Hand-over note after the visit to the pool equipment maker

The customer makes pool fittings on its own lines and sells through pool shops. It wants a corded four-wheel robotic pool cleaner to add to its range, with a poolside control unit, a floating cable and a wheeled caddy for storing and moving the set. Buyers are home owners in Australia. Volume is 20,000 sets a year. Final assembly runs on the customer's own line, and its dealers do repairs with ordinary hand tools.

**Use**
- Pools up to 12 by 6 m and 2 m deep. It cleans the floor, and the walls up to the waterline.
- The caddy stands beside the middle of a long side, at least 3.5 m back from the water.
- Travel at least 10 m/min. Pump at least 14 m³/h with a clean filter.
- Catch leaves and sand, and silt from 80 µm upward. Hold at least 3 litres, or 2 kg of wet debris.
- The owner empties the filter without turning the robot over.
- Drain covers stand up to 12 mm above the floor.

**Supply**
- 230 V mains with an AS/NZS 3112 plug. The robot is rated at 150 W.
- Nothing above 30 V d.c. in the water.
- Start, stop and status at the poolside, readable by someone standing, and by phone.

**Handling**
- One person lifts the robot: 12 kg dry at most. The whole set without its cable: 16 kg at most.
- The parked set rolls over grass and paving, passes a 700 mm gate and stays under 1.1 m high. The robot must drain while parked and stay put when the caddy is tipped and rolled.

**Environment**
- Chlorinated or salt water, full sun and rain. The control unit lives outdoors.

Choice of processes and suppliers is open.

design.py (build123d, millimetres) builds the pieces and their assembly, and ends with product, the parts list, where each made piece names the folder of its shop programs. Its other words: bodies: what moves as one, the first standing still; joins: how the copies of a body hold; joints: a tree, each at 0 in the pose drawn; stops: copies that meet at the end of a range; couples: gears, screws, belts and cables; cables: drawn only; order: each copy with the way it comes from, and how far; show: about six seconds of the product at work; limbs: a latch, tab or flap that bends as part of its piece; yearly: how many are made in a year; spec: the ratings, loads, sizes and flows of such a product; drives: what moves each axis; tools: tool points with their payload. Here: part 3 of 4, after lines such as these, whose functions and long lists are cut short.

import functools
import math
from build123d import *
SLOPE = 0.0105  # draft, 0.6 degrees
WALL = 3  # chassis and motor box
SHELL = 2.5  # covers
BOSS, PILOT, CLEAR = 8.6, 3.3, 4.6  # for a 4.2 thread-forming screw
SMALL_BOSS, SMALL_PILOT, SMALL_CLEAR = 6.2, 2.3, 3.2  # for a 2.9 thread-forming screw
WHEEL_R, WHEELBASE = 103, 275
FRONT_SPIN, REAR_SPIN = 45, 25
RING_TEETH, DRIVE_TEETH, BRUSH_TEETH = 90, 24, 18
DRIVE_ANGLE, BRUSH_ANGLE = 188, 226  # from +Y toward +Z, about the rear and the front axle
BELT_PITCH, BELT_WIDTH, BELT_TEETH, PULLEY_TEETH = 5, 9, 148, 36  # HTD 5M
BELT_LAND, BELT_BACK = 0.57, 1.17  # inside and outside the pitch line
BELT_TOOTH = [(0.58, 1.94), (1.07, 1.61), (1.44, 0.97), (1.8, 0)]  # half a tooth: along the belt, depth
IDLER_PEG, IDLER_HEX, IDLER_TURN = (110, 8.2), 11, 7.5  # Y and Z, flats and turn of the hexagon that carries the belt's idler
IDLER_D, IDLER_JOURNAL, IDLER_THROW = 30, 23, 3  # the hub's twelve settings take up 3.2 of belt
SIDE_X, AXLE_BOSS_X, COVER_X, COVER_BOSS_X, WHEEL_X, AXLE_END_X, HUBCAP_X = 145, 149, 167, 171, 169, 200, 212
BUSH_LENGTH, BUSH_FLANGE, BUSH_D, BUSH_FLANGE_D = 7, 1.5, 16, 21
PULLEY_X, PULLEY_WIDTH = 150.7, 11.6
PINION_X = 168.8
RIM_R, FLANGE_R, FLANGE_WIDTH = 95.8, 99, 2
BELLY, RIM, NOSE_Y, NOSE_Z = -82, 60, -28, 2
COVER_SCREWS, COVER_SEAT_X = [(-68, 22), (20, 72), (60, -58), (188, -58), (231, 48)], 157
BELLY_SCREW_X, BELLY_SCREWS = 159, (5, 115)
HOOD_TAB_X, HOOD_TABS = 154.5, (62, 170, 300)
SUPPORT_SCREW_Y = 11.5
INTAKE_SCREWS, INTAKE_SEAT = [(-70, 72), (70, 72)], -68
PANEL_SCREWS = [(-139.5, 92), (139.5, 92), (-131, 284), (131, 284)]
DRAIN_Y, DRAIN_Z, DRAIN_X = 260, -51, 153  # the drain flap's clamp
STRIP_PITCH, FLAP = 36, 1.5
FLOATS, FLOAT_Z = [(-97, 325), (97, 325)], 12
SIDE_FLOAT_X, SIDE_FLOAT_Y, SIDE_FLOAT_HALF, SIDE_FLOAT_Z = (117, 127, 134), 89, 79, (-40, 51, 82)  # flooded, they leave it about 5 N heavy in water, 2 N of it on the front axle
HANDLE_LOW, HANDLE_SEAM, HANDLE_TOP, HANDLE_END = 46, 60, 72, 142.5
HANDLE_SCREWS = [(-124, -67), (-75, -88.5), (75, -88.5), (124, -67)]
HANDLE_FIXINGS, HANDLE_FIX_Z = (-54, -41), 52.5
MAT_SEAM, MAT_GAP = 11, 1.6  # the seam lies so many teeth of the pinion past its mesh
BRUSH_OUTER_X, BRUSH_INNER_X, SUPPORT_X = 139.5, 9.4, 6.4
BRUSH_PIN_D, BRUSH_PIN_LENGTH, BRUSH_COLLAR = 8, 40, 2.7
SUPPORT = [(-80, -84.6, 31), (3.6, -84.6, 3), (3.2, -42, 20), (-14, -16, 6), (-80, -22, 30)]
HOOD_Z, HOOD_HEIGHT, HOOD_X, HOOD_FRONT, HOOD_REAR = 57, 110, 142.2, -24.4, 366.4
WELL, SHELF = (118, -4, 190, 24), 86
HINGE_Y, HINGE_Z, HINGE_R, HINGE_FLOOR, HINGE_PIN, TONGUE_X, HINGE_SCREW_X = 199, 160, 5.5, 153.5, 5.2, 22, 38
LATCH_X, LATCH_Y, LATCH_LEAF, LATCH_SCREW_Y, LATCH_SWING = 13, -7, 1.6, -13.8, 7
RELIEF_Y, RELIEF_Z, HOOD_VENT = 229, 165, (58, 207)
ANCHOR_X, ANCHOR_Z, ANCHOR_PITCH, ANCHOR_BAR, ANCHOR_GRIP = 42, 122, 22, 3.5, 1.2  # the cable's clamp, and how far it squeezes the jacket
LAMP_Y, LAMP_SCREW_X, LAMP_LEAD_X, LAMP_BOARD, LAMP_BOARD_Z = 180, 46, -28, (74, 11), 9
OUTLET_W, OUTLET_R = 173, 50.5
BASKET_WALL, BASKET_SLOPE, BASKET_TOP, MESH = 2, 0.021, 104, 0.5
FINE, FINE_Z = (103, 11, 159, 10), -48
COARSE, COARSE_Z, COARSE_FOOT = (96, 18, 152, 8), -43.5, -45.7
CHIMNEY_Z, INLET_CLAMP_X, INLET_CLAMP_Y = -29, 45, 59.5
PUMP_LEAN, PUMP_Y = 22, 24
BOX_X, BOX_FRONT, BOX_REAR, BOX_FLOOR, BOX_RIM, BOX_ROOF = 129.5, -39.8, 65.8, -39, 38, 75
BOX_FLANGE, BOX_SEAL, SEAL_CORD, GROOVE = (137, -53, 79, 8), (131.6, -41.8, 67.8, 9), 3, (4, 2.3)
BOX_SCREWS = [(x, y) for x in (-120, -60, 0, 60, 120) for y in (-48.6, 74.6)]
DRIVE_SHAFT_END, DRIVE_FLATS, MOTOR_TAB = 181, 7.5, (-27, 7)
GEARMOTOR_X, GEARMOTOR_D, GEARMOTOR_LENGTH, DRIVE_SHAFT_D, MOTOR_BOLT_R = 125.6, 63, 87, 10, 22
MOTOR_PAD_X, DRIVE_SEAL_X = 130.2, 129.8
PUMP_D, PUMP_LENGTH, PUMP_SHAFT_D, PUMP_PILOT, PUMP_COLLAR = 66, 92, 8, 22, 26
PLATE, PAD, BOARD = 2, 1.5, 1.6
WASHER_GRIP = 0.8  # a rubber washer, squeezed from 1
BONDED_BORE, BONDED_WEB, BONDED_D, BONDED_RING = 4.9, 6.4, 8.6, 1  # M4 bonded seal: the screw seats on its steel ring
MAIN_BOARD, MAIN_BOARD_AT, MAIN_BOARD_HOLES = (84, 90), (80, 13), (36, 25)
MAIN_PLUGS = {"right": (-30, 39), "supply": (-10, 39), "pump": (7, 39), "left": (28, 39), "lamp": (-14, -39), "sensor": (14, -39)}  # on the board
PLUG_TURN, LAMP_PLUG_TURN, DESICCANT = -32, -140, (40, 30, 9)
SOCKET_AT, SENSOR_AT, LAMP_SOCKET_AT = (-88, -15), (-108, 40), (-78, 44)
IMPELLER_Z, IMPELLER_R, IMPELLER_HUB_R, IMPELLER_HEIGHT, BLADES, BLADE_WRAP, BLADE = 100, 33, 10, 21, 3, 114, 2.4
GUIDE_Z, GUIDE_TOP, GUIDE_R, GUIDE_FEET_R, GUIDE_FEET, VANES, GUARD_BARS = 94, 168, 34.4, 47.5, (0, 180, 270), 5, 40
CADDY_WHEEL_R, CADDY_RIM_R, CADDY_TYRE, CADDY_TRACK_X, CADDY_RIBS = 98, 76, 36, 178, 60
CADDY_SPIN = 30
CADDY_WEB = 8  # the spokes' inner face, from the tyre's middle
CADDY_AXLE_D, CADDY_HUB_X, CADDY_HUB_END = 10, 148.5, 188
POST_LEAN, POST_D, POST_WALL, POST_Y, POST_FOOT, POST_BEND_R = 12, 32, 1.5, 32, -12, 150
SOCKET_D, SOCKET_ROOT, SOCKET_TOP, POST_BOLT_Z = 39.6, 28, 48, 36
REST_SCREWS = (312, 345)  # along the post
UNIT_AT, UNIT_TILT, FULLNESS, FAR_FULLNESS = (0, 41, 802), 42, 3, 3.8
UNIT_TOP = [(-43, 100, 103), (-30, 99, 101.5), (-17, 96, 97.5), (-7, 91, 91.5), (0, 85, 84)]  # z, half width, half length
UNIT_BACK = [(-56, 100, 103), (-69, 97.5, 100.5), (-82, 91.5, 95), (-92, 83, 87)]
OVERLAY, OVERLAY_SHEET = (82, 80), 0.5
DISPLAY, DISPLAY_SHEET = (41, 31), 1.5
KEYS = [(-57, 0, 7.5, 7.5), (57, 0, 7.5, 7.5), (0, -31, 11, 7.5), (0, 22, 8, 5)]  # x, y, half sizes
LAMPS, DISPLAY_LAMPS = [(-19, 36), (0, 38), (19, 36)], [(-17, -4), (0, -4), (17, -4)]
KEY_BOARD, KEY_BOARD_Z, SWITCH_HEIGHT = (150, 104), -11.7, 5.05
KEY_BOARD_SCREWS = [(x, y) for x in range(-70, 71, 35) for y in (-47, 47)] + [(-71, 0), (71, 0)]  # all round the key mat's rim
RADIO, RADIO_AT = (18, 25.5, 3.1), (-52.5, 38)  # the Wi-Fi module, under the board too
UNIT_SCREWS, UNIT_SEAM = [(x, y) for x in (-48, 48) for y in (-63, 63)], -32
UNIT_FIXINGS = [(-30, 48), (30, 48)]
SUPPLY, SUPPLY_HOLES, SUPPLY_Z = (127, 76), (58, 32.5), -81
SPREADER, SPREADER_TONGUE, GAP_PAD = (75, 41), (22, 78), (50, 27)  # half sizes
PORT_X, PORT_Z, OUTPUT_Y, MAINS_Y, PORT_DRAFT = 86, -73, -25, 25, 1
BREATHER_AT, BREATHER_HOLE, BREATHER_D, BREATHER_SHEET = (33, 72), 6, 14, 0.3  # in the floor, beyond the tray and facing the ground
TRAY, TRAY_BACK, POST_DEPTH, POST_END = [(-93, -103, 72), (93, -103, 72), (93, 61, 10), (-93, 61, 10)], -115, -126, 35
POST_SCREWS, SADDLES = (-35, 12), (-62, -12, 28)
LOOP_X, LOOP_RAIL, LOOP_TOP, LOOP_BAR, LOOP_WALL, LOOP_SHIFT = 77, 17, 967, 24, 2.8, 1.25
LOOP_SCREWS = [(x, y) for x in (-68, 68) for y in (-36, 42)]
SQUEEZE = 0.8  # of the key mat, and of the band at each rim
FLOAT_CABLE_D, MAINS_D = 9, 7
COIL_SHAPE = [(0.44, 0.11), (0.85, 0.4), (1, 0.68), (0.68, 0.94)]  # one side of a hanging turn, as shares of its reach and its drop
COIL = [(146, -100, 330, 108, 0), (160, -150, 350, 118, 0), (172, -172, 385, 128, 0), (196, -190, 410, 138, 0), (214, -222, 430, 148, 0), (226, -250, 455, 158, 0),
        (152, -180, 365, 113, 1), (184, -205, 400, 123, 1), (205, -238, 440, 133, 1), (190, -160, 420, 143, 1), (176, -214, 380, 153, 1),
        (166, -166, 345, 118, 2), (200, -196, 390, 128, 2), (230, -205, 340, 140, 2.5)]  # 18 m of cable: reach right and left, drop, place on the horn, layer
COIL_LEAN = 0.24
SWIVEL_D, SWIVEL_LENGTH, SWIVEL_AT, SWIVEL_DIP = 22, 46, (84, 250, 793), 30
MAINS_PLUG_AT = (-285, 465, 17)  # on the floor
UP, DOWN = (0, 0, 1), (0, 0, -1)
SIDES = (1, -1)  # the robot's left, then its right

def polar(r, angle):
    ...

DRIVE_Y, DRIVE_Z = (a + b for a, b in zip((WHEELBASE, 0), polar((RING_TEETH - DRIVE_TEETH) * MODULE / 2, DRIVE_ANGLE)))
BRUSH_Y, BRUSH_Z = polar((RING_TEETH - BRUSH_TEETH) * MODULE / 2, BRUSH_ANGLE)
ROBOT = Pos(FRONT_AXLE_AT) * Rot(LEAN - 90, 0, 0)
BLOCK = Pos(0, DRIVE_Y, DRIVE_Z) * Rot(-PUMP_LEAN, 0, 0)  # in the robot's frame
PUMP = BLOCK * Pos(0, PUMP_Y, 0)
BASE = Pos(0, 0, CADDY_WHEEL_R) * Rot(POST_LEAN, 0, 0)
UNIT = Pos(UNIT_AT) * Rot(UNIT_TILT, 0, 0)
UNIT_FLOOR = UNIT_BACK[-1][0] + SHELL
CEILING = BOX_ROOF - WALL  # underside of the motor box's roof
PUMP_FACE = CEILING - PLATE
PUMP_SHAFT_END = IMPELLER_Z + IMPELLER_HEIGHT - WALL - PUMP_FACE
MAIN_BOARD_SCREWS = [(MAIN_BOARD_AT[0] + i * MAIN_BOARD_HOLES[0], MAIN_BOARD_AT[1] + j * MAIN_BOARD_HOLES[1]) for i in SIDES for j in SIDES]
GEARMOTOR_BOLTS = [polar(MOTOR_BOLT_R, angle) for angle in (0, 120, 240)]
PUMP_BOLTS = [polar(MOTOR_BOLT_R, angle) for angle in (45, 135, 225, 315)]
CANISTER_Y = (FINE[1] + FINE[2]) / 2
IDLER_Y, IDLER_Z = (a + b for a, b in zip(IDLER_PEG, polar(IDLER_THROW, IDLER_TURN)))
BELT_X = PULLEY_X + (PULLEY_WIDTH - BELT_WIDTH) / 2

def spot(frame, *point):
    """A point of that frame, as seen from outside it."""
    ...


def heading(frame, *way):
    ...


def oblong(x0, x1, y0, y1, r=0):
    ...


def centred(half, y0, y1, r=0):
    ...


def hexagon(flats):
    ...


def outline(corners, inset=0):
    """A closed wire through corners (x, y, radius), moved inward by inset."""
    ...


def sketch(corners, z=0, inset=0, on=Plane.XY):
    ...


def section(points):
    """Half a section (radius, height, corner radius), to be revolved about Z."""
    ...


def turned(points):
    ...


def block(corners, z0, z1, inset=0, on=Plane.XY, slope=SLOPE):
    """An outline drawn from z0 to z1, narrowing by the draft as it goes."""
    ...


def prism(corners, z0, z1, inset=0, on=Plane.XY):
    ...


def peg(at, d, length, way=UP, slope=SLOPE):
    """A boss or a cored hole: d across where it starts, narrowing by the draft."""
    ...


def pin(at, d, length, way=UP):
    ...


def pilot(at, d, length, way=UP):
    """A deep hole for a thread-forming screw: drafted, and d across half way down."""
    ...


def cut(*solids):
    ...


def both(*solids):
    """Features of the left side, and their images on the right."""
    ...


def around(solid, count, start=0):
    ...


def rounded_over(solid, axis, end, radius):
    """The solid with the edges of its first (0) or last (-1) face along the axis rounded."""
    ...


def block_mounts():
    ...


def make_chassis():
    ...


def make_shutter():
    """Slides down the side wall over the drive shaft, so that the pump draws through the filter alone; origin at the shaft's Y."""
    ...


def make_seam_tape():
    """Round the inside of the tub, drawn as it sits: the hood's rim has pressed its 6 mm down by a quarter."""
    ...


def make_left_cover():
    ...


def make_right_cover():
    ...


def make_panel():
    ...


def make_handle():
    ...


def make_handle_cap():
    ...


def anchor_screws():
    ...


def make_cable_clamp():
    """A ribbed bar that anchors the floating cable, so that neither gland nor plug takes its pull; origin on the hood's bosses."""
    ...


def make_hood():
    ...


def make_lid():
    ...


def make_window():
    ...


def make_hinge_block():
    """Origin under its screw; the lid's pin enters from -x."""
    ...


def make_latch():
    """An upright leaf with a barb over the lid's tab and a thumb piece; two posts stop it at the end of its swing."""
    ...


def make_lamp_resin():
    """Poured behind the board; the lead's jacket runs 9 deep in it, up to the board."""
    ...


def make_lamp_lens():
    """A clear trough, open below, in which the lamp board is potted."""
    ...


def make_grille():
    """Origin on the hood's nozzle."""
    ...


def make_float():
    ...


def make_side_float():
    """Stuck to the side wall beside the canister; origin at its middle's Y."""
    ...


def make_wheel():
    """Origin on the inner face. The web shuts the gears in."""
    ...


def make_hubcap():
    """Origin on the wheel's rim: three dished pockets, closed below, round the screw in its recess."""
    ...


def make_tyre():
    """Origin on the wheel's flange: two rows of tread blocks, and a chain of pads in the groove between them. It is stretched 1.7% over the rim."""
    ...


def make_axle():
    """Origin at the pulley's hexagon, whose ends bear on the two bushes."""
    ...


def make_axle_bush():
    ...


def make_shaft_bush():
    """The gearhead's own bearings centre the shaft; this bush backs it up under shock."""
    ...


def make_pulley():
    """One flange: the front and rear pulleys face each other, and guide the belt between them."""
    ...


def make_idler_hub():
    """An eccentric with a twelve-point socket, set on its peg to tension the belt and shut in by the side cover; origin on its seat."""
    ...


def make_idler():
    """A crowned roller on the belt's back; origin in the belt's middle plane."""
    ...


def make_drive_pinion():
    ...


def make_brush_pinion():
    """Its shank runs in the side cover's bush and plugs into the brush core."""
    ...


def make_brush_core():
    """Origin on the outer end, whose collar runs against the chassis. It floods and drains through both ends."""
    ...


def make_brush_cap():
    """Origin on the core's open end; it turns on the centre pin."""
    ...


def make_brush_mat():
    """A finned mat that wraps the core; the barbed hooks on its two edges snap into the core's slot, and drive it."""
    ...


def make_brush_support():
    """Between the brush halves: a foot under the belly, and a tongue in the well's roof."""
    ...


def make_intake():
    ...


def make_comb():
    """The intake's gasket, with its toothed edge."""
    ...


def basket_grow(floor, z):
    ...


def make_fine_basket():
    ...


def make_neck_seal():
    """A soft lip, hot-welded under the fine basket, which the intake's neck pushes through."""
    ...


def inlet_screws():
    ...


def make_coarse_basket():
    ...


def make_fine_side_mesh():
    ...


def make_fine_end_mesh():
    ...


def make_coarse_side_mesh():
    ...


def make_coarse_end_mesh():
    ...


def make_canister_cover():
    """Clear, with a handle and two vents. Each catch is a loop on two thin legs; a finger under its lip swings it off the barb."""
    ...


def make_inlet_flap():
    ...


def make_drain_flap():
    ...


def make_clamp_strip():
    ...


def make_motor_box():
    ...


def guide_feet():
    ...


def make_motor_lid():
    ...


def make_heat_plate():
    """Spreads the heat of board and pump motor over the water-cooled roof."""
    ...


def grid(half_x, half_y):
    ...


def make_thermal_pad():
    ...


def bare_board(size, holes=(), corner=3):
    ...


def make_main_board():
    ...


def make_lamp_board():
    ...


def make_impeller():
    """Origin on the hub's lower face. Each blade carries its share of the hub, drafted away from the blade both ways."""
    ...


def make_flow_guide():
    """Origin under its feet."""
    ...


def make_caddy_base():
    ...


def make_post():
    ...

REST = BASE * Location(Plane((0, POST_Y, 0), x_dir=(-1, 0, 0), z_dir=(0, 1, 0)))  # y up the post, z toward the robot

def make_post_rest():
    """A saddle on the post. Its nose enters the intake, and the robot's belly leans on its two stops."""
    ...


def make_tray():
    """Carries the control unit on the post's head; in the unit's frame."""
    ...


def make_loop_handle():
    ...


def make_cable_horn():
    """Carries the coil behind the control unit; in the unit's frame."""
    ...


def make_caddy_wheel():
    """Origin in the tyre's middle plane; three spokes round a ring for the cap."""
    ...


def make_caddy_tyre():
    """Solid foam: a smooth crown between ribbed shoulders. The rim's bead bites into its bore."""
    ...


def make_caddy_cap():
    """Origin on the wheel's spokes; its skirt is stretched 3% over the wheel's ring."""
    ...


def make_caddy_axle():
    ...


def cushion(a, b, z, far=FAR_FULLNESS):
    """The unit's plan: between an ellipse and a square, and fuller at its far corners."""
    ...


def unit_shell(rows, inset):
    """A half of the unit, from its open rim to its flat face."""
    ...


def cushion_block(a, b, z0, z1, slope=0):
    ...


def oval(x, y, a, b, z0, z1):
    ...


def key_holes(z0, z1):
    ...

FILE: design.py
def make_unit_top():
    board = KEY_BOARD_Z + BOARD
    with BuildPart() as top:
        add(unit_shell(UNIT_TOP, 0))
        cut(unit_shell(UNIT_TOP, SHELL + 0.2))
        add([*(peg((x, y, -1.5), BOSS, -1.5 - UNIT_SEAM, DOWN) for x, y in UNIT_SCREWS), *(peg((x, y, -1.5), SMALL_BOSS, -1.5 - board, DOWN) for x, y in KEY_BOARD_SCREWS)])
        cut(Solid.extrude(Face(cushion(OVERLAY[0] + 0.2, OVERLAY[1] + 0.2, -OVERLAY_SHEET, FULLNESS)), Vector(UP)), oval(0, 0, DISPLAY[0] + 0.2, DISPLAY[1] + 0.2, -1, 1))
        cut(*key_holes(-4, 1), *(pin((x, y, -4), 3, 5) for x, y in DISPLAY_LAMPS), *(pilot((x, y, UNIT_SEAM), PILOT, -UNIT_SEAM - 3) for x, y in UNIT_SCREWS),
            *(pin((x, y, board), SMALL_PILOT, -board - 1.6) for x, y in KEY_BOARD_SCREWS))
    return top.part


def port(side):
    """The place of the output socket (1) or the mains gland (-1); z points out of the unit."""
    return Location(Plane((side * PORT_X, OUTPUT_Y if side > 0 else MAINS_Y, PORT_Z), x_dir=(0, 1, 0), z_dir=(side, 0, -math.tan(math.radians(PORT_DRAFT)))))


def unit_back_body(inset):
    """The lower half, with flats for its ports and a notch for the tray's lip."""
    floor, slope = UNIT_BACK[-1][0], math.tan(math.radians(PORT_DRAFT))
    roof = PORT_Z + 13 + inset
    flat = PORT_X + (roof - PORT_Z) * slope
    with BuildPart() as body:
        add(unit_shell(UNIT_BACK, inset))
        cut(block(oblong(flat, 130, OUTPUT_Y - 15, OUTPUT_Y + 15, 3), roof, floor - 2, -inset, slope=-slope),
            block(oblong(-130, -flat, MAINS_Y - 15, MAINS_Y + 15, 3), roof, floor - 2, -inset, slope=-slope),
            block(centred(37, -130, -90, 3), floor + 17 + inset, floor - 2, -inset, slope=-slope))
    return body.part


def make_unit_back():
    rim, a, b = UNIT_BACK[0]
    floor = UNIT_BACK[-1][0]
    lip = UNIT_TOP[0][0] + 3
    with BuildPart() as back:
        add(unit_back_body(0))
        add(cushion_block(a - 2.9, b - 2.9, rim - 1, lip, 0.03))  # spigot
        cut(unit_back_body(SHELL) & cushion_block(a - 4.6, b - 4.6, rim, floor, SLOPE), cushion_block(a - 4.6, b - 4.6, rim, lip + 1, -SLOPE))
        add([*(peg((x, y, floor + 1), 15.4, UNIT_SEAM - floor - 1) for x, y in UNIT_SCREWS), *(peg((x, y, floor + 1), BOSS, 12) for x, y in UNIT_FIXINGS),
             *(peg((x, y, floor + 1), SMALL_BOSS, SUPPLY_Z - floor - 1) for x, y in grid(*SUPPLY_HOLES))])
        cut(*(peg((x, y, floor), 10.8, UNIT_SEAM - SHELL - floor) for x, y in UNIT_SCREWS), *(pin((x, y, floor), CLEAR, 70) for x, y in UNIT_SCREWS),
            *(pin((x, y, floor), PILOT, 11) for x, y in UNIT_FIXINGS), *(pin((x, y, SUPPLY_Z), SMALL_PILOT, 9, DOWN) for x, y in grid(*SUPPLY_HOLES)),
            *(pin((side * (PORT_X + 1), y, PORT_Z), 16.3, 5, (-side, 0, 0)) for side, y in ((1, OUTPUT_Y), (-1, MAINS_Y))))
        cut(pin((*BREATHER_AT, floor), BREATHER_HOLE, SHELL))
    return back.part


def make_unit_band():
    """The dark seal between the halves."""
    (low, a, b), high = UNIT_BACK[0], UNIT_TOP[0][0]
    with BuildPart() as band:
        add(cushion_block(a + 0.5, b + 0.5, low - SQUEEZE, high + SQUEEZE))
        cut(cushion_block(a - 2.9, b - 2.9, low - 1, high + 1, 0.03))
    return band.part


def make_overlay():
    with BuildPart() as overlay:
        extrude(Face(cushion(*OVERLAY, 0, FULLNESS)), amount=OVERLAY_SHEET, dir=UP)
        cut(oval(0, 0, DISPLAY[0] + 0.2, DISPLAY[1] + 0.2, -1, 1), *key_holes(-1, 1))
    return overlay.part


def make_display():
    with BuildPart() as display:
        with BuildSketch():
            Ellipse(*DISPLAY)
        extrude(amount=DISPLAY_SHEET)
        cut(*key_holes(-1, 2))
    return display.part


def key_mat_frame():
    return centred(67.5, -42, 42, 8)


def make_key_mat():
    """An unbroken silicone sheet with four keys and six lamp pipes; the board presses its rim to the shell."""
    face, board = -SHELL - 0.2, KEY_BOARD_Z + BOARD
    with BuildPart() as mat:
        add(prism(key_mat_frame(), board - SQUEEZE, face))
        cut(prism(key_mat_frame(), board - 1, face - 1, 2))
        add([pin((x, y, face - 0.5), 2.7, 2) for x, y in DISPLAY_LAMPS])
        add([rounded_over(oval(x, y, a, b, face - 0.5, 1.6), Axis.Z, -1, 1) for x, y, a, b in KEYS] + [pin((x, y, face - 0.5), 2.7, 0.5 - face) for x, y in LAMPS])
        add([pin((x, y, board + SWITCH_HEIGHT + 0.2), 4, 2.5) for x, y, _, _ in KEYS])
    return mat.part


def make_key_board():
    return bare_board(KEY_BOARD, KEY_BOARD_SCREWS, 8)


def make_heat_spreader():
    """Lies on the unit's floor, round the supply's bosses, and hands its heat to the shell."""
    (x, y), (tongue_x, tongue_y) = SPREADER, SPREADER_TONGUE
    with BuildPart() as spreader:
        with BuildSketch() as cross:
            Rectangle(2 * x, 2 * y)
            Rectangle(2 * tongue_x, 2 * tongue_y)
            fillet(cross.vertices(), 4)
            with Locations(*grid(*SUPPLY_HOLES)):
                Circle(SMALL_BOSS / 2 + 0.2, mode=Mode.SUBTRACT)
        extrude(amount=PLATE)
    return spreader.part


def make_gap_pad():
    """Self-adhesive, heat-conducting silicone between the supply's underside and the spreader, which it holds down; it is squeezed 0.5."""
    with BuildPart() as pad:
        extrude(sketch(centred(GAP_PAD[0], -GAP_PAD[1], GAP_PAD[1], 3)), amount=SUPPLY_Z - UNIT_FLOOR - PLATE + 0.5, dir=UP)
    return pad.part


# Bought parts


def screw(d, length, head_d, head_height, point):
    """Origin under the head; point: the length of its cone or chamfer."""
    tip = d * (0.1 if point > 1 else 0.38)
    with BuildPart() as body:
        revolve(section([(0, -length), (tip, -length), (d / 2, point - length), (d / 2, 0), (head_d / 2, 0), (head_d / 2, head_height, head_height * 0.6), (0, head_height)]), Axis.Z)
        cut(*around(prism(centred(head_d * 0.28, -d * 0.11, d * 0.11), head_height * 0.35, head_height), 4)[:2])
    return body.part


@functools.cache
def tapping_screw(d, length):
    return screw(d, length, d * 1.9, d * 0.83, d * 0.8)


def make_motor_screw():
    return screw(4, 12, 8, 3.1, 0.48)


def make_post_bolt():
    return screw(5, 50, 9.5, 3.7, 0.6)


def make_wheel_screw():
    with BuildPart() as body:
        revolve(section([(0, -16), (1.9, -16), (2.5, -15.4), (2.5, 0), (4.75, 0), (4.75, 0.4), (3.6, 2.75, 2.6), (0, 2.75)]), Axis.Z)
        cut(prism(hexagon(3), 0.8, 3))
    return body.part


def washer(bore, outside, thickness):
    with BuildPart() as ring:
        with BuildSketch():
            Circle(outside / 2)
            Circle(bore / 2, mode=Mode.SUBTRACT)
        extrude(amount=thickness)
    return ring.part


def make_sealing_lip():
    """The rubber inside a bonded seal's ring; it stands 0.15 proud of both faces until the screw is tight."""
    r, web = BONDED_BORE / 2, BONDED_WEB / 2 - 0.01
    half = [(r, 0.3), (r + 0.2, -0.15), (r + 0.4, -0.15), (web, 0)]
    with BuildPart() as lip:
        revolve(section(half + [(x, BONDED_RING - z) for x, z in half[::-1]]), Axis.Z)
    return lip.part


def nut(thread, flats, height):
    with BuildPart() as body:
        extrude(sketch(hexagon(flats)), amount=height, dir=UP)
        cut(pin((0, 0, 0), thread, height))
    return body.part


def make_post_nut():
    with BuildPart() as body:
        add([nut(5, 8, 4.7), turned([(2.5, 4.7), (3.75, 4.7), (3.2, 6.2), (2.5, 6.2)])])
    return body.part


def make_brush_pin():
    with BuildPart() as dowel:
        add(pin((0, 0, 0), BRUSH_PIN_D, BRUSH_PIN_LENGTH))
        chamfer(dowel.edges().filter_by(GeomType.CIRCLE), 0.8)
    return dowel.part


def make_push_nut():
    """A dished spring washer whose six teeth bite the axle."""
    r = CADDY_AXLE_D / 2 - 0.15
    with BuildPart() as ring:
        revolve(section([(9.3, 0), (9.3, 0.3), (8, 0.3), (r, 1.7), (r, 1.4), (8, 0)]), Axis.Z)
        cut(*around(prism(oblong(r - 1, r + 1.8, -0.6, 0.6), -1, 3), 6))
    return ring.part


def shaft_seal(shaft, outside, width=7):
    """The dust lip's face lies on z = 0; the sprung lip faces the water."""
    r, out = shaft / 2, outside / 2
    with BuildPart() as seal:
        revolve(section([(r + 1.5, 0), (out - 0.4, 0), (out, 0.7), (out, width - 0.7), (out - 0.4, width), (out - 1.5, width), (out - 1.6, 2), (r + 2.1, 2), (r + 2.6, 4.6, 0.5),
                         (r + 2.1, width - 0.4), (r + 1.6, width - 0.4), (r, 5), (r + 1.4, 2), (r, 0.7), (r, 0.3)]), Axis.Z)
    return seal.part


def make_box_seal():
    with BuildPart() as ring:
        path = outline(centred(*BOX_SEAL))
        sweep(Plane(path @ 0, z_dir=path % 0) * Face(Wire.make_circle(SEAL_CORD / 2)), path)
    return ring.part


def belt_line(grow=0):
    """The pitch line, or one that far outside it: along the lower run, round the rear pulley, under the idler and round the front pulley."""
    r, idler = PULLEY_TEETH * BELT_PITCH / math.tau + grow, IDLER_D / 2 + BELT_BACK - grow
    front, rear = (math.degrees(math.asin((r + idler) / math.hypot(run, IDLER_Z)) - math.atan2(IDLER_Z, run)) for run in (IDLER_Y, WHEELBASE - IDLER_Y))
    turns = [((WHEELBASE, 0), r, (-90, 0, 90 + rear)), ((IDLER_Y, IDLER_Z), idler, (rear - 90, -90, -90 - front)), ((0, 0), r, (90 - front, 180, 270))]
    arcs = [Edge.make_three_point_arc(*(Vector(centre) + Vector(polar(radius, angle)) for angle in angles)) for centre, radius, angles in turns]
    return Wire([edge for before, arc in zip(arcs[-1:] + arcs, arcs) for edge in (Edge.make_line(before @ 1, arc @ 0), arc)])


def make_belt():
    """HTD 5M; one pulley at the origin, the other a wheelbase along x."""
    line, tooth = belt_line(), [(-u, depth) for u, depth in BELT_TOOTH[::-1]] + BELT_TOOTH
    shares = [((k + 0.5 + u / BELT_PITCH) / BELT_TEETH, BELT_LAND + depth) for k in range(BELT_TEETH) for u, depth in tooth]
    inside = [line @ share + Vector(UP).cross(line % share) * depth for share, depth in shares]
    with BuildPart() as belt:
        extrude(Face(belt_line(BELT_BACK), [Wire.make_polygon(inside)]), amount=BELT_WIDTH, dir=UP)
    return belt.part


def make_gearmotor():
    """Origin on the mounting face: gearhead, motor can, and the Hall sensor's cap."""
    r, back = GEARMOTOR_D / 2, 12 - GEARMOTOR_LENGTH
    with BuildPart() as case:
        revolve(section([(DRIVE_SHAFT_D / 2 + 0.05, 4), (7.4, 4), (8, 3.4), (8, 0), (r, 0, 1), (r, -28), (r - 0.6, -28), (r - 0.6, back, 1), (22, back), (21, -GEARMOTOR_LENGTH, 2), (0, -GEARMOTOR_LENGTH),
                         (0, -12.1), (7.1, -12.1), (7.1, -8.9), (DRIVE_SHAFT_D / 2 + 0.05, -8.9)]), Axis.Z)
        add([prism(oblong(MOTOR_TAB[0] - 0.4, MOTOR_TAB[0] + 0.4, k * MOTOR_TAB[1] - 2.4, k * MOTOR_TAB[1] + 2.4), back - 6, back + 1) for k in SIDES])
        cut(*(pin((x, y, 0), 4, 8, DOWN) for x, y in GEARMOTOR_BOLTS))
    return case.part


def shaft_flat(d, depth, start, end):
    """A flat on +x, which runs out in a ramp that the seal's lip can climb."""
    return prism([(d / 2 + depth, start - 4 * depth), (d / 2 - depth, start), (d / 2 - depth, end + 1), (d / 2 + depth, end + 1)], -d, d, on=Plane.XZ)


def flatted_shaft(d, flat, end):
    """A motor's shaft, from 12 inside its case."""
    return turned([(0, -12), (d / 2, -12), (d / 2, end - 0.8), (d / 2 - 0.8, end), (0, end)]) - shaft_flat(d, 1, flat, end)


def make_gearmotor_shaft():
    flat, end = PINION_X - 0.2 - GEARMOTOR_X, DRIVE_SHAFT_END - GEARMOTOR_X
    with BuildPart() as shaft:
        add([flatted_shaft(DRIVE_SHAFT_D, flat, end), pin((0, 0, -12), 14, 3)])  # its shoulder stands behind the gearhead's bearing
        cut(*both(shaft_flat(DRIVE_SHAFT_D, (DRIVE_SHAFT_D - DRIVE_FLATS) / 2, flat, end)))
    return shaft.part


def make_pump_motor():
    """Origin on the mounting face."""
    r = PUMP_D / 2
    with BuildPart() as case:
        revolve(section([(PUMP_SHAFT_D / 2 + 0.05, PLATE), (PUMP_PILOT / 2, PLATE), (PUMP_PILOT / 2, 0), (r, 0, 1.5), (r, -9), (r - 0.5, -9), (r - 0.5, 12 - PUMP_LENGTH), (r, 12 - PUMP_LENGTH), (r, 3 - PUMP_LENGTH, 2),
                         (12, 3 - PUMP_LENGTH), (11, -PUMP_LENGTH), (0, -PUMP_LENGTH), (0, -12.1), (PUMP_SHAFT_D / 2 + 0.05, -12.1)]), Axis.Z)
        add([prism(oblong(k * MOTOR_TAB[1] - 2.4, k * MOTOR_TAB[1] + 2.4, -r - 5, 2 - r), -30.4, -29.6) for k in SIDES])
        cut(*(pin((x, y, 0), 4, 8, DOWN) for x, y in PUMP_BOLTS))
    return case.part


def make_pump_shaft():
    with BuildPart() as shaft:
        add(flatted_shaft(PUMP_SHAFT_D, IMPELLER_Z - 0.2 - PUMP_FACE, PUMP_SHAFT_END))
        cut(pin((0, 0, PUMP_SHAFT_END), 4, 11, DOWN))
    return shaft.part


def gland(thread, flats, height, cable):
    """Origin on the panel; its thread points to -z."""
    r, cap = thread / 2, flats * 0.56
    with BuildPart() as body:
        revolve(section([(cable / 2, -8), (r, -8), (r, 0), (r - 0.4, 0), (r - 0.4, 5.5), (cap, 5.5), (cap, height - 4, 4), (r - 0.4, height), (cable / 2, height)]), Axis.Z)
        add(nut(cable, flats, 3.5))
    return body.part


def make_cable_gland():
    r, bore = FLOAT_CABLE_D / 2 + 3, FLOAT_CABLE_D / 2
    rings = [(r - 0.04 * (z - 25) - groove, z + step) for z in range(25, 60, 5) for groove, step in ((0, 0), (0, 3), (0.8, 3), (0.8, 5))]
    with BuildPart() as body:
        add([gland(16, 19, 25, FLOAT_CABLE_D), turned([(bore, 24), (r, 24), *rings[1:], (bore, 60)])])
    return body.part


def make_socket():
    """Origin on the panel: a thread for its nut below, one for the plug's ring above."""
    with BuildPart() as socket:
        revolve(section([(0, -11), (8, -11), (8, 0), (12, 0), (12, 3, 1), (8, 3), (8, 12), (5.6, 12), (5.6, 4), (0, 4)]), Axis.Z)
        add([*around(pin((4, 0, -10), 2, 5, DOWN), 3), prism(oblong(4.6, 6, -0.9, 0.9), 3, 11)])
    return socket.part


def make_plug():
    """Origin as the socket's; its cable leaves along +x."""
    with BuildPart() as plug:
        revolve(section([(8, 4), (12.5, 4, 1), (12.5, 18, 1), (11, 18), (11, 33, 4), (0, 33), (0, 4.5), (4.4, 4.5), (4.4, 12), (8, 12)]), Axis.Z)
        add(peg((0, 0, 25), 15, 25, (1, 0, 0), 0.06))
        cut(*around(pin((13, 0, 5), 2.4, 12), 12))
    return plug.part


def make_lamp_socket():
    """Origin on the panel: M12 for its nut below and for the plug's ring above."""
    with BuildPart() as socket:
        revolve(section([(0, -10), (6, -10), (6, 0), (9, 0), (9, 3, 1), (6, 3), (6, 11), (4.2, 11), (4.2, 4), (0, 4)]), Axis.Z)
        add([*around(pin((2.5, 0, -9), 1.5, 5, DOWN), 2), prism(oblong(3.4, 4.6, -0.8, 0.8), 3, 10)])
    return socket.part


def make_lamp_plug():
    """Moulded on the lamp's lead, which leaves along +x; origin as the socket's."""
    with BuildPart() as plug:
        revolve(section([(6, 4), (8.5, 4, 0.8), (8.5, 14, 0.8), (7, 14), (7, 25, 3), (0, 25), (0, 4.5), (3.2, 4.5), (3.2, 11), (6, 11)]), Axis.Z)
        add(peg((0, 0, 19), 9.5, 18, (1, 0, 0), 0.06))
    return plug.part


def make_depth_sensor():
    with BuildPart() as sensor:
        add([prism(hexagon(14), 0, 7), pin((0, 0, 0), 10, 12, DOWN), pin((0, 0, 7), 9, 3)])
        cut(pin((0, 0, 10), 3, 4, DOWN))
    return sensor.part


def make_desiccant():
    with BuildPart() as bag:
        Box(*DESICCANT, align=(Align.CENTER, Align.CENTER, Align.MIN))
        fillet(bag.edges(), 3)
    return bag.part


def make_power_supply():
    """A bare board with its transformer, capacitors, heat sinks and two terminal blocks."""
    with BuildPart() as supply:
        add(bare_board(SUPPLY, grid(*SUPPLY_HOLES), 2))
        add([prism(oblong(-12, 22, -17, 17, 3), BOARD, 31), prism(oblong(-34, 40, 28, 31), BOARD, 30), prism(oblong(-34, 40, -31, -28), BOARD, 30), pin((-30, -8, BOARD), 22, 28),
             prism(oblong(-44, -24, 8, 22, 2), BOARD, 20), *(pin((34, y, BOARD), 10, 20) for y in (-12, 0, 12)), *both(prism(oblong(52, 61, -10, 10), BOARD, 12))])
    return supply.part


def make_radio_module():
    """A Wi-Fi module, soldered under the key board; its antenna lies at the end that the can leaves bare."""
    x, y, height = RADIO
    with BuildPart() as module:
        add([prism(centred(x / 2, -y / 2, y / 2), 0, 0.8), prism(centred(x / 2 - 1, 7 - y / 2, y / 2 - 1), 0, height)])
    return module.part


def make_breather():
    """A membrane that passes air and no water, so that the sealed unit neither lifts its seal when hot nor draws its keys in when cold."""
    with BuildPart() as patch:
        Cylinder(BREATHER_D / 2, BREATHER_SHEET, align=(Align.CENTER, Align.CENTER, Align.MIN))
    return patch.part


def make_post_plug():
    """Ribbed insert for a 32 x 1.5 tube; origin on the tube's end. Its ribs are drawn as the tube squeezes them"""
    r, bore = POST_D / 2, POST_D / 2 - POST_WALL
    ribs = [corner for z in (-3, -7, -11) for corner in ((bore - 1.5, z + 1), (bore + 0.04, z + 1), (bore + 0.04, z), (bore - 1.5, z - 1))]
    with BuildPart() as plug:
        revolve(section([(0, 3), (r, 3, 1.5), (r, 0), (bore - 1.5, 0), *ribs, (bore - 3.2, -12), (bore - 3.2, 0), (0, 0)]), Axis.Z)
    return plug.part


def make_mains_plug():
    """AS/NZS 3112, two pins for a class II unit; origin at the cord's entry, pins toward +z."""
    with BuildPart() as plug:
        revolve(section([(0, 0), (5, 0), (6.5, 16), (17, 30, 6), (17, 42, 2), (0, 42)]), Axis.Z)
        add([prism(oblong(7.1, 8.7, -3.2, 3.2), 41, 59).rotate(Axis.Z, angle) for angle in (30, 150)])
    return plug.part


def make_swivel():
    r = SWIVEL_D / 2
    with BuildPart() as body:
        revolve(section([(0, -SWIVEL_LENGTH / 2), (6, -SWIVEL_LENGTH / 2), (r, -12, 8), (r, 6, 1), (7.1, 6), (7.1, -6), (0, -6)]), Axis.Z)
    return body.part


def make_swivel_rotor():
    r = SWIVEL_D / 2
    with BuildPart() as rotor:
        revolve(section([(0, -5.9), (7, -5.9), (7, 6.2), (r, 6.2, 1), (r, 15, 6), (6, SWIVEL_LENGTH / 2), (0, SWIVEL_LENGTH / 2)]), Axis.Z)
    return rotor.part


# Places


def facing(frame, at, way, x_dir=None):
    """A place in that frame whose z points that way: a screw's head does."""
    return frame * Location(Plane(at, x_dir=x_dir, z_dir=way))


def across(side, x, y, z, spin=0, frame=ROBOT):
    """A place on that side, z pointing outward, turned from +Y toward +Z by spin."""
    return facing(frame, (side * x, y, z), (side, 0, 0), (0, 1, 0)) * Rot(0, 0, side * spin)


def meshed(direction, wheel_spin, teeth):
    """The turn at which a pinion that lies in that direction meshes with its wheel's ring."""
    return direction - (direction - wheel_spin) * RING_TEETH / teeth


def at_wheels(x):
    """Left front, left rear, right front, right rear."""
    return [across(side, x, y, 0, spin) for side in SIDES for y, spin in ((0, FRONT_SPIN), (WHEELBASE, REAR_SPIN))]


def at_drives(x, spin=meshed(DRIVE_ANGLE, REAR_SPIN, DRIVE_TEETH)):
    return [across(side, x, DRIVE_Y, DRIVE_Z, spin) for side in SIDES]


def at_brushes(x, spin=meshed(BRUSH_ANGLE, FRONT_SPIN, BRUSH_TEETH) + MAT_SEAM * 360 / BRUSH_TEETH):
    return [across(side, x, BRUSH_Y, BRUSH_Z, spin) for side in SIDES]


def at_sides(x, points, frame=ROBOT):
    return [across(side, x, y, z, frame=frame) for side in SIDES for y, z in points]


def at_walls(y):
    return [ROBOT * Pos(0, y, 0) * Rot(0, 0, 90 - 90 * side) for side in SIDES]


def at_drains(x):
    return [across(side, x, DRAIN_Y, DRAIN_Z, 90 - 90 * side) for side in SIDES]

def at_caddy_wheels(x):
    return [across(side, x, 0, 0, CADDY_SPIN, BASE) for side in SIDES]


def level(frame, points, z, way=UP):
    return [facing(frame, (x, y, z), way) for x, y in points]


def mesh_places(plan, floor, end):
    """On the inside of a basket's two long sides, or of its two ends."""
    half, front, rear, _ = plan
    wall = BASKET_WALL - basket_grow(floor, 0)
    feet = [((half - wall, CANISTER_Y, 0), (-1, 0)), ((wall - half, CANISTER_Y, 0), (1, 0))] if end else [((0, front + wall, 0), (0, 1)), ((0, rear - wall, 0), (0, -1))]
    return [facing(ROBOT, at, (x, y, BASKET_SLOPE), (-y, x, 0)) for at, (x, y) in feet]


FLIP = Rot(180, 0, 0)
MOTOR_BLOCK, PUMP_AXIS = ROBOT * BLOCK, ROBOT * PUMP
BOARD_PLACE = facing(MOTOR_BLOCK, (*MAIN_BOARD_AT, PUMP_FACE - PAD), DOWN, (1, 0, 0))
KEY_BOARD_PLACE = UNIT * Pos(0, 0, KEY_BOARD_Z)
LAMP_PLACE = ROBOT * Pos(0, LAMP_Y, SHELF)
SOCKETS = [MOTOR_BLOCK * Pos(*SOCKET_AT, BOX_ROOF) * Rot(0, 0, PLUG_TURN), UNIT * port(1) * Rot(0, 0, -75)]
LAMP_SOCKET = MOTOR_BLOCK * Pos(*LAMP_SOCKET_AT, BOX_ROOF) * Rot(0, 0, LAMP_PLUG_TURN)
MOTOR_SEATS = at_sides(MOTOR_PAD_X, GEARMOTOR_BOLTS, MOTOR_BLOCK) + level(PUMP_AXIS, PUMP_BOLTS, BOX_ROOF)
GLANDS = [ROBOT * Pos(0, RELIEF_Y, RELIEF_Z), UNIT * port(-1)]
SWIVEL = facing(Location(), SWIVEL_AT, (polar(1, SWIVEL_DIP)[0], 0, -polar(1, SWIVEL_DIP)[1]), (0, 1, 0))
MAINS_PLUG = facing(Location(), MAINS_PLUG_AT, (-0.3, 1, 0), UP)
SOCKET_R = SOCKET_D / 2 - (POST_BOLT_Z - SOCKET_ROOT) * SLOPE  # outside of the post's socket at its bolt


if __name__ == "__main__":
    wheel, hubcap, tyre, axle, pulley, wheel_screw = make_wheel(), make_hubcap(), make_tyre(), make_axle(), make_pulley(), make_wheel_screw()
    axle_bush, shaft_bush, belt, drive_pinion, brush_pinion = make_axle_bush(), make_shaft_bush(), make_belt(), make_drive_pinion(), make_brush_pinion()
    brush_core, brush_mat, brush_cap = make_brush_core(), make_brush_mat(), make_brush_cap()
    gearmotor, gearmotor_shaft, motor_screw, idler_hub, idler = make_gearmotor(), make_gearmotor_shaft(), make_motor_screw(), make_idler_hub(), make_idler()
    drive_seal, unit_washer, float_washer = shaft_seal(DRIVE_SHAFT_D, 22), washer(4, 9, 1), washer(4.3, 12, 1)
    sealing_washer, sealing_lip = washer(BONDED_WEB, BONDED_D, BONDED_RING), make_sealing_lip()
    socket, plug, lock_nut, shutter, side_float = make_socket(), make_plug(), nut(16, 20, 5), make_shutter(), make_side_float()
    buoy, hinge_block, drain_flap, clamp_strip = make_float(), make_hinge_block(), make_drain_flap(), make_clamp_strip()
    fine_side, fine_end, coarse_side, coarse_end = make_fine_side_mesh(), make_fine_end_mesh(), make_coarse_side_mesh(), make_coarse_end_mesh()
    caddy_wheel, caddy_tyre, caddy_cap, push_nut = make_caddy_wheel(), make_caddy_tyre(), make_caddy_cap(), make_push_nut()
    screw_13, screw_16, small_9, small_13 = tapping_screw(4.2, 13), tapping_screw(4.2, 16), tapping_screw(2.9, 9.5), tapping_screw(2.9, 13)
    assembly = Compound(children=[
        BASE * make_caddy_base(),  # Caddy base
        BASE * make_post(),  # Post
        facing(UNIT, (0, POST_END, POST_DEPTH), (0, 1, 0)) * make_post_plug(),  # Post plug
        facing(BASE, (0, POST_Y - SOCKET_R, POST_BOLT_Z), (0, -1, 0)) * make_post_bolt(),  # Post bolt
        facing(BASE, (0, POST_Y + SOCKET_R, POST_BOLT_Z), (0, 1, 0)) * make_post_nut(),  # Post nut
        REST * make_post_rest(),  # Post rest
        *[REST * Pos(0, y, POST_D / 2 + SHELL) * tapping_screw(4.2, 9.5) for y in REST_SCREWS],  # Rest screw
        BASE * Rot(0, 90, 0) * make_caddy_axle(),  # Caddy axle
        *[place * caddy_wheel for place in at_caddy_wheels(CADDY_TRACK_X)],  # Caddy wheel
        *[place * caddy_tyre for place in at_caddy_wheels(CADDY_TRACK_X)],  # Caddy tyre
        *[place * caddy_cap for place in at_caddy_wheels(CADDY_TRACK_X + CADDY_WEB + SHELL)],  # Caddy cap
        *[place * push_nut for place in at_caddy_wheels(CADDY_HUB_END + 0.8)],  # Push nut
        UNIT * make_tray(),  # Tray
        UNIT * make_cable_horn(),  # Cable horn
        *[facing(UNIT, (0, y, POST_DEPTH - POST_D / 2 - WALL), DOWN) * tapping_screw(4.8, 50) for y in POST_SCREWS],  # Tray screw
        Pos(0, 0, 0) * make_loop_handle(),  # Loop handle
        *[place * screw_16 for place in level(UNIT, LOOP_SCREWS, TRAY_BACK - LOOP_SHIFT * polar(LOOP_WALL, UNIT_TILT)[1], DOWN)],  # Loop screw
        UNIT * make_unit_back(),  # Unit back
        UNIT * Pos(*BREATHER_AT, UNIT_FLOOR) * make_breather(),  # Breather
        UNIT * make_unit_band(),  # Unit band
        UNIT * make_unit_top(),  # Unit top
        UNIT * Pos(0, 0, -OVERLAY_SHEET) * make_overlay(),  # Overlay
        UNIT * Pos(0, 0, -1) * make_display(),  # Display lens
        UNIT * make_key_mat(),  # Key mat
        KEY_BOARD_PLACE * make_key_board(),  # Key board
        KEY_BOARD_PLACE * Pos(*RADIO_AT, 0) * FLIP * make_radio_module(),  # Radio module
        *[place * small_9 for place in level(UNIT, KEY_BOARD_SCREWS, KEY_BOARD_Z, DOWN)],  # Key board screw
        UNIT * Pos(0, 0, UNIT_FLOOR) * make_heat_spreader(),  # Heat spreader
        UNIT * Pos(0, 0, UNIT_FLOOR + PLATE) * make_gap_pad(),  # Gap pad
        UNIT * Pos(0, 0, SUPPLY_Z) * make_power_supply(),  # Power supply
        *[place * small_9 for place in level(UNIT, grid(*SUPPLY_HOLES), SUPPLY_Z + BOARD)],  # Supply screw
        *[place * unit_washer for place in level(UNIT, UNIT_SCREWS, UNIT_SEAM - SHELL, DOWN)],  # Unit washer
        *[place * screw_16 for place in level(UNIT, UNIT_SCREWS, UNIT_SEAM - SHELL - WASHER_GRIP, DOWN)],  # Unit screw
        *[place * screw_13 for place in level(UNIT, UNIT_FIXINGS, UNIT_BACK[-1][0] - WALL, DOWN)],  # Unit fixing screw
        *[place * socket for place in SOCKETS],  # Socket
        *[place * plug for place in SOCKETS],  # Plug
        GLANDS[0] * make_cable_gland(),  # Cable gland
        GLANDS[1] * gland(16, 19, 25, MAINS_D),  # Mains gland
        *[place * Pos(0, 0, -wall) * FLIP * lock_nut for place, wall in zip(SOCKETS + GLANDS, (WALL, SHELL, SHELL, SHELL))],  # Lock nut
        SWIVEL * make_swivel(),  # Swivel
        SWIVEL * make_swivel_rotor(),  # Swivel rotor
        MAINS_PLUG * make_mains_plug(),  # Mains plug
        ROBOT * make_chassis(),  # Chassis
        ROBOT * make_left_cover(),  # Left cover
        ROBOT * make_right_cover(),  # Right cover
        *[place * screw_13 for place in at_sides(COVER_SEAT_X + SHELL, COVER_SCREWS)],  # Cover screw
        *[place * small_9 for place in level(ROBOT, [(side * BELLY_SCREW_X, y) for side in SIDES for y in BELLY_SCREWS], BELLY + (BELLY_SCREW_X - SIDE_X) * SLOPE, DOWN)],  # Belly screw
        ROBOT * make_panel(),  # Bottom panel
        *[place * screw_13 for place in level(ROBOT, PANEL_SCREWS, BELLY - SHELL, DOWN)],  # Panel screw
        ROBOT * make_handle(),  # Handle
        ROBOT * make_handle_cap(),  # Handle cap
        *[place * small_13 for place in level(ROBOT, HANDLE_SCREWS, HANDLE_LOW + 4, DOWN)],  # Handle screw
        *[place * screw_13 for place in at_sides(SIDE_X, [(y, HANDLE_FIX_Z) for y in HANDLE_FIXINGS])],  # Handle fixing screw
        ROBOT * make_comb(),  # Intake comb
        ROBOT * make_intake(),  # Intake
        *[place * screw_13 for place in level(ROBOT, INTAKE_SCREWS, INTAKE_SEAT + SHELL)],  # Intake screw
        *[place * drain_flap for place in at_drains(DRAIN_X)],  # Drain flap
        *[place * clamp_strip for place in at_drains(DRAIN_X + FLAP) + [ROBOT * Pos(k * INLET_CLAMP_X, INLET_CLAMP_Y, CHIMNEY_Z + FLAP) for k in SIDES]],  # Clamp strip
        *[place * small_13 for place in at_sides(DRAIN_X + FLAP + SHELL, [(DRAIN_Y + k * STRIP_PITCH / 2, DRAIN_Z) for k in SIDES])],  # Drain screw
        *[ROBOT * Pos(x, y, FLOAT_Z) * buoy for x, y in FLOATS],  # Float
        *[place * float_washer for place in level(ROBOT, FLOATS, FLOAT_Z + 5)],  # Float washer
        *[place * screw_16 for place in level(ROBOT, FLOATS, FLOAT_Z + 6)],  # Float screw
        *[place * side_float for place in at_walls(SIDE_FLOAT_Y)],  # Side float
        *[place * shutter for place in at_walls(DRIVE_Y)],  # Shutter
        ROBOT * make_seam_tape(),  # Seam tape
        ROBOT * make_hood(),  # Hood
        *[place * screw_13 for place in level(ROBOT, [(side * HOOD_TAB_X, y) for side in SIDES for y in HOOD_TABS], HOOD_Z + WALL)],  # Hood screw
        ROBOT * Pos(ANCHOR_X, RELIEF_Y, ANCHOR_Z) * make_cable_clamp(),  # Cable clamp
        *[place * screw_16 for place in level(ROBOT, anchor_screws(), ANCHOR_Z - ANCHOR_BAR, DOWN)],  # Cable clamp screw
        ROBOT * make_lid(),  # Lid
        ROBOT * make_window(),  # Window
        *[ROBOT * Pos(side * HINGE_SCREW_X, HINGE_Y, HINGE_FLOOR) * Rot(0, 0, 90 - 90 * side) * hinge_block for side in SIDES],  # Hinge block
        *[ROBOT * Pos(side * HINGE_SCREW_X, HINGE_Y, HINGE_FLOOR + SHELL) * small_9 for side in SIDES],  # Hinge screw
        ROBOT * make_latch(),  # Latch
        ROBOT * Pos(0, LATCH_SCREW_Y, SHELF + SHELL) * small_9,  # Latch screw
        LAMP_PLACE * make_lamp_lens(),  # Lamp lens
        LAMP_PLACE * Pos(0, 0, LAMP_BOARD_Z) * make_lamp_board(),  # Lamp board
        LAMP_PLACE * make_lamp_resin(),  # Lamp resin
        *[LAMP_PLACE * Pos(side * LAMP_SCREW_X, 0, SHELL) * small_9 for side in SIDES],  # Lamp screw
        PUMP_AXIS * Pos(0, 0, OUTLET_W) * make_grille(),  # Grille
        PUMP_AXIS * Pos(0, 0, GUIDE_TOP + SHELL) * screw_13,  # Grille screw
        MOTOR_BLOCK * make_motor_box(),  # Motor box
        MOTOR_BLOCK * make_motor_lid(),  # Motor lid
        MOTOR_BLOCK * Pos(0, 0, BOX_RIM - GROOVE[1] / 2) * make_box_seal(),  # Box seal
        *[place * screw_13 for place in level(MOTOR_BLOCK, BOX_SCREWS, BOX_RIM + WALL)],  # Box screw
        *[place * screw_13 for place in at_sides(SIDE_X, block_mounts())],  # Mount screw
        *[place * gearmotor for place in at_drives(GEARMOTOR_X, -PUMP_LEAN)],  # Gearmotor
        *[place * gearmotor_shaft for place in at_drives(GEARMOTOR_X)],  # Gearmotor shaft
        *[place * drive_seal for place in at_drives(DRIVE_SEAL_X)],  # Drive seal
        *[place * sealing_washer for place in MOTOR_SEATS],  # Sealing washer
        *[place * sealing_lip for place in MOTOR_SEATS],  # Sealing lip
        *[place * Pos(0, 0, BONDED_RING) * motor_screw for place in MOTOR_SEATS],  # Motor screw
        PUMP_AXIS * Pos(0, 0, BOX_FLOOR + WALL) * make_desiccant(),  # Desiccant
        MOTOR_BLOCK * Pos(0, 0, PUMP_FACE) * make_heat_plate(),  # Heat plate
        MOTOR_BLOCK * Pos(*MAIN_BOARD_AT, PUMP_FACE - PAD) * make_thermal_pad(),  # Thermal pad
        BOARD_PLACE * make_main_board(),  # Main board
        *[place * small_13 for place in level(MOTOR_BLOCK, MAIN_BOARD_SCREWS, PUMP_FACE - PAD - BOARD, DOWN)],  # Board screw
        MOTOR_BLOCK * Pos(*SENSOR_AT, BOX_ROOF) * make_depth_sensor(),  # Depth sensor
        MOTOR_BLOCK * Pos(*SENSOR_AT, CEILING) * FLIP * nut(10, 14, 3),  # Sensor nut
        LAMP_SOCKET * make_lamp_socket(),  # Lamp socket
        LAMP_SOCKET * Pos(0, 0, -WALL) * FLIP * nut(12, 17, 4.5),  # Lamp socket nut
        LAMP_SOCKET * make_lamp_plug(),  # Lamp plug
        PUMP_AXIS * Pos(0, 0, PUMP_FACE) * make_pump_motor(),  # Pump motor
        PUMP_AXIS * Pos(0, 0, PUMP_FACE) * make_pump_shaft(),  # Pump shaft
        PUMP_AXIS * Pos(0, 0, BOX_ROOF + 0.2) * shaft_seal(PUMP_SHAFT_D, 19),  # Pump seal
        PUMP_AXIS * Pos(0, 0, IMPELLER_Z) * make_impeller(),  # Impeller
        PUMP_AXIS * Pos(0, 0, IMPELLER_Z + IMPELLER_HEIGHT) * motor_screw,  # Impeller screw
        PUMP_AXIS * Pos(0, 0, GUIDE_Z) * make_flow_guide(),  # Flow guide
        *[place * screw_13 for place in level(PUMP_AXIS, guide_feet(), GUIDE_Z + WALL)],  # Guide screw
        *[place * axle_bush for place in at_wheels(AXLE_BOSS_X) + [seat * FLIP for seat in at_wheels(COVER_BOSS_X - BUSH_LENGTH)] + at_brushes(COVER_X)],  # Axle bush
        *[place * shaft_bush for place in at_drives(COVER_X)],  # Shaft bush
        *[place * axle for place in at_wheels(PULLEY_X)],  # Axle
        *[(place if k % 2 else place * Pos(0, 0, PULLEY_WIDTH) * FLIP) * pulley for k, place in enumerate(at_wheels(PULLEY_X))],  # Pulley
        *[across(1, x, 0, 0) * belt for x in (BELT_X, -BELT_X - BELT_WIDTH)],  # Belt
        *[across(side, AXLE_BOSS_X, *IDLER_PEG, IDLER_TURN) * idler_hub for side in SIDES],  # Idler hub
        *[place * idler for place in at_sides(BELT_X + BELT_WIDTH / 2, [(IDLER_Y, IDLER_Z)])],  # Idler
        *[place * drive_pinion for place in at_drives(PINION_X)],  # Drive pinion
        *[place * wheel for place in at_wheels(WHEEL_X)],  # Wheel
        *[place * tyre for place in at_wheels(WHEEL_X + FLANGE_WIDTH)],  # Tyre
        *[place * hubcap for place in at_wheels(HUBCAP_X)],  # Hubcap
        *[place * wheel_screw for place in at_wheels(AXLE_END_X + WALL + SHELL)],  # Wheel screw
        ROBOT * make_brush_support(),  # Brush support
        facing(ROBOT, (0, SUPPORT_SCREW_Y, SUPPORT[0][1] - 0.1), DOWN) * tapping_screw(2.9, 16),  # Support screw
        across(1, -BRUSH_PIN_LENGTH / 2, BRUSH_Y, BRUSH_Z) * make_brush_pin(),  # Brush pin
        *[place * brush_pinion for place in at_brushes(PINION_X)],  # Brush pinion
        *[place * brush_core for place in at_brushes(BRUSH_OUTER_X)],  # Brush core
        *[place * brush_mat for place in at_brushes(BRUSH_OUTER_X)],  # Brush mat
        *[place * brush_cap for place in at_brushes(BRUSH_INNER_X)],  # Brush cap
        ROBOT * make_fine_basket(),  # Fine basket
        ROBOT * make_neck_seal(),  # Neck seal
        ROBOT * make_coarse_basket(),  # Coarse basket
        *[place * fine_side for place in mesh_places(FINE, FINE_Z, False)],  # Fine side mesh
        *[place * fine_end for place in mesh_places(FINE, FINE_Z, True)],  # Fine end mesh
        *[place * coarse_side for place in mesh_places(COARSE, COARSE_Z, False)],  # Coarse side mesh
        *[place * coarse_end for place in mesh_places(COARSE, COARSE_Z, True)],  # Coarse end mesh
        ROBOT * Pos(0, 0, CHIMNEY_Z) * make_inlet_flap(),  # Inlet flap
        *[place * small_13 for place in level(ROBOT, inlet_screws(), CHIMNEY_Z + FLAP + SHELL)],  # Inlet screw
        ROBOT * make_canister_cover(),  # Canister cover
    ])


# The product


def copies(name, first, last=None):
    return [f"{name}-{k}" for k in range(first if last else 1, (last or first) + 1)]


def point(frame, *at):
    return [round(v, 3) for v in spot(frame, *at)]


def toward(frame, *way):
    return [round(v, 6) for v in heading(frame, *way)]


def put(frame, way, travel, *names):
    """A step of assembly: these copies come from that way."""
    return {"put": list(names), "from": toward(frame, *way), "travel": travel}


def led_in(frame, moves, *names):
    """A step of assembly along several straight moves, from the copy's place outward."""
    return {"put": list(names), "path": [toward(frame, *move) for move in moves]}


def from_sides(frame, travel, name, count=1, first=1):
    """Two steps: the left copies come from the left, the right ones from the right."""
    return [put(frame, (side, 0, 0), travel, *copies(name, first + k * count, first + (k + 1) * count - 1)) for k, side in enumerate(SIDES)]


def bonded_seals(first, last):
    return copies("Sealing washer", first, last) + copies("Sealing lip", first, last)


def made(material, finish):
    return {"material": material, "finish": finish}


def thread(male, d, pitch, z0, z1, at=(0, 0)):
    return {"male": male, "d": d, "pitch": pitch, "from": [*at, z0], "to": [*at, z1]}


def tapping(size):
    return {"bought": f"TAPPING {size}", "material": "stainless steel 316", "finish": "stainless steel"}


def lock_nut_of(d, pitch, height):
    return {"bought": f"lock nut M{d} x {pitch}, polyamide", "material": "PA6", "finish": "black plastic", "threads": [thread(False, d, pitch, 0, height)]}


def cable(d, finish, body, points, first=None, last=None):
    """A lead through points of one body; first and last: its way at the two ends."""
    points = [Vector(p) for p in points]
    runs = [(b - a) / (b - a).length ** 2 for a, b in zip(points, points[1:])]
    ways = [(come + go).normalized() for come, go in zip(runs[:1] + runs, runs + runs[-1:])]
    ways[0], ways[-1] = Vector(first or ways[0]), Vector(last or ways[-1])
    return {"d": d, "finish": finish, "through": [[body, [round(v, 2) for v in p], [round(v, 3) for v in way]] for p, way in zip(points, ways)]}


def joined(*cables):
    return {**cables[0], "through": [stop for lead in cables for stop in lead["through"]]}


def coil():
    """The floating cable's turns, hung over the horn."""
    points = []
    for right, left, drop, seat, layer in COIL:
        top = spot(UNIT, 0, seat, POST_DEPTH - POST_D / 2 + FLOAT_CABLE_D * (0.5 + 0.9 * layer))
        hang = lambda reach, share, low: top + Vector(reach * share, drop * low * COIL_LEAN + 40 * low * (1 - low), -drop * low)
        points += [*(hang(left, *at) for at in COIL_SHAPE[::-1]), top, *(hang(right, *at) for at in COIL_SHAPE), hang(0, 0, 1)]
    return points[3:] + [hang(-150, *at) for at in COIL_SHAPE[::-1]] + [top + Vector(0, 6, -10)]


def on_board(plug, shift=0, height=2):
    x, y = MAIN_PLUGS[plug]
    return spot(BOARD_PLACE, x + shift, y, BOARD + height)


def inside_box(d, finish, plug, shift, *points):
    """A lead from one of the main board's plugs through points of the motor block."""
    return cable(d, finish, "robot", [on_board(plug, shift), on_board(plug, shift, 12), *(spot(MOTOR_BLOCK, *p) for p in points)])


def motor_leads(hand, side, loop):
    """A gear motor's two wires and its Hall sensor's lead, side by side round their service loop."""
    back, (tab_y, tab_z) = GEARMOTOR_X - GEARMOTOR_LENGTH, MOTOR_TAB
    along = lambda shift, rise: [(x + shift, y, z + rise) for x, y, z in loop]
    wires = [inside_box(1.8, colour, hand, 3.7 + 1.3 * k, *along(1.3 * k, 1 + k), (side * (back + 3 + k), tab_y + 1, 24), (side * (back + 7), tab_y, k * tab_z))
             for k, colour in zip(SIDES, (RED, DARK))]
    return [*wires, inside_box(2.5, CORD, hand, -2.5, *along(-4, 4), (side * (back - 7), -18, 20), (side * (back - 8), -15, 5), (side * back, -14, -3))]


CORD, RED, DARK = "#c4c2bd plastic", "red plastic", "black plastic"
WHITE, GREY, BLACK, GREEN = "#eeeeec plastic", "#8d8f93 plastic", "#17181b plastic", "#1d6b3c plastic"
GEARMOTOR = "brushed DC gear motor 63 mm, 28 V 25 W, 50:1, 70 rpm, 1.7 N m, with Hall sensor and two-flat shaft"
PUMP_MOTOR = "brushed DC motor 66 mm, 28 V 100 W, 2800 rpm, 0.25 N m, ball bearings"
BONDED_SEAL = "bonded seal M4, 4.9 x 8.6 x 1, EPDM in a stainless ring"
SWIVEL_UNIT = "in-line cable swivel with slip rings, 3 poles, 30 V 10 A, IP68"
MADE = {
    "Caddy base": made("PP", BLACK), "Post": made("aluminium 6063-T6", "aluminium"), "Post rest": made("PP", BLACK), "Caddy axle": made("stainless steel 304", "stainless steel"),
    "Caddy wheel": made("PP", "#4b4e54 plastic"), "Caddy tyre": made("foam", "#c9cbd0 plastic"), "Caddy cap": made("TPE", "#74787f plastic"),
    "Tray": made("PP", BLACK), "Cable horn": made("PP", BLACK), "Loop handle": made("PP", BLACK),
    "Unit back": made("PC-ABS V0", WHITE), "Unit band": made("silicone", "#3a3b40 rubber"), "Unit top": made("PC-ABS V0", WHITE), "Overlay": made("PET", "#dfe2e8 plastic"),
    "Display lens": made("PC", "#1c2b3a plastic"), "Key mat": made("silicone", "#1f9aa0 rubber"), "Key board": made("FR4", GREEN),
    "Heat spreader": made("aluminium 5052-H32", "aluminium"), "Gap pad": made("silicone", "#8fa3b8 rubber"),
    "Chassis": made("ASA", WHITE), "Left cover": made("ASA", WHITE), "Right cover": made("ASA", WHITE), "Bottom panel": made("ASA", GREY),
    "Handle": made("ASA", WHITE), "Handle cap": made("ASA", WHITE), "Intake comb": made("rubber EPDM", "black rubber"), "Intake": made("PP", "#2c2e32 plastic"),
    "Drain flap": made("silicone", "#3a3b40 rubber"), "Clamp strip": made("PP", BLACK), "Float": made("foam", "#d8dadc plastic"),
    "Side float": made("foam", "#d8dadc plastic"), "Shutter": made("ASA", WHITE), "Neck seal": made("TPE", "black rubber"),
    "Hood": made("ASA", WHITE), "Lid": made("ASA", GREY), "Window": made("PC", "clear"), "Hinge block": made("acetal (POM)", BLACK), "Latch": made("acetal (POM)", BLACK),
    "Lamp lens": made("PC", "clear"), "Lamp board": made("FR4", GREEN), "Grille": made("PP", BLACK),
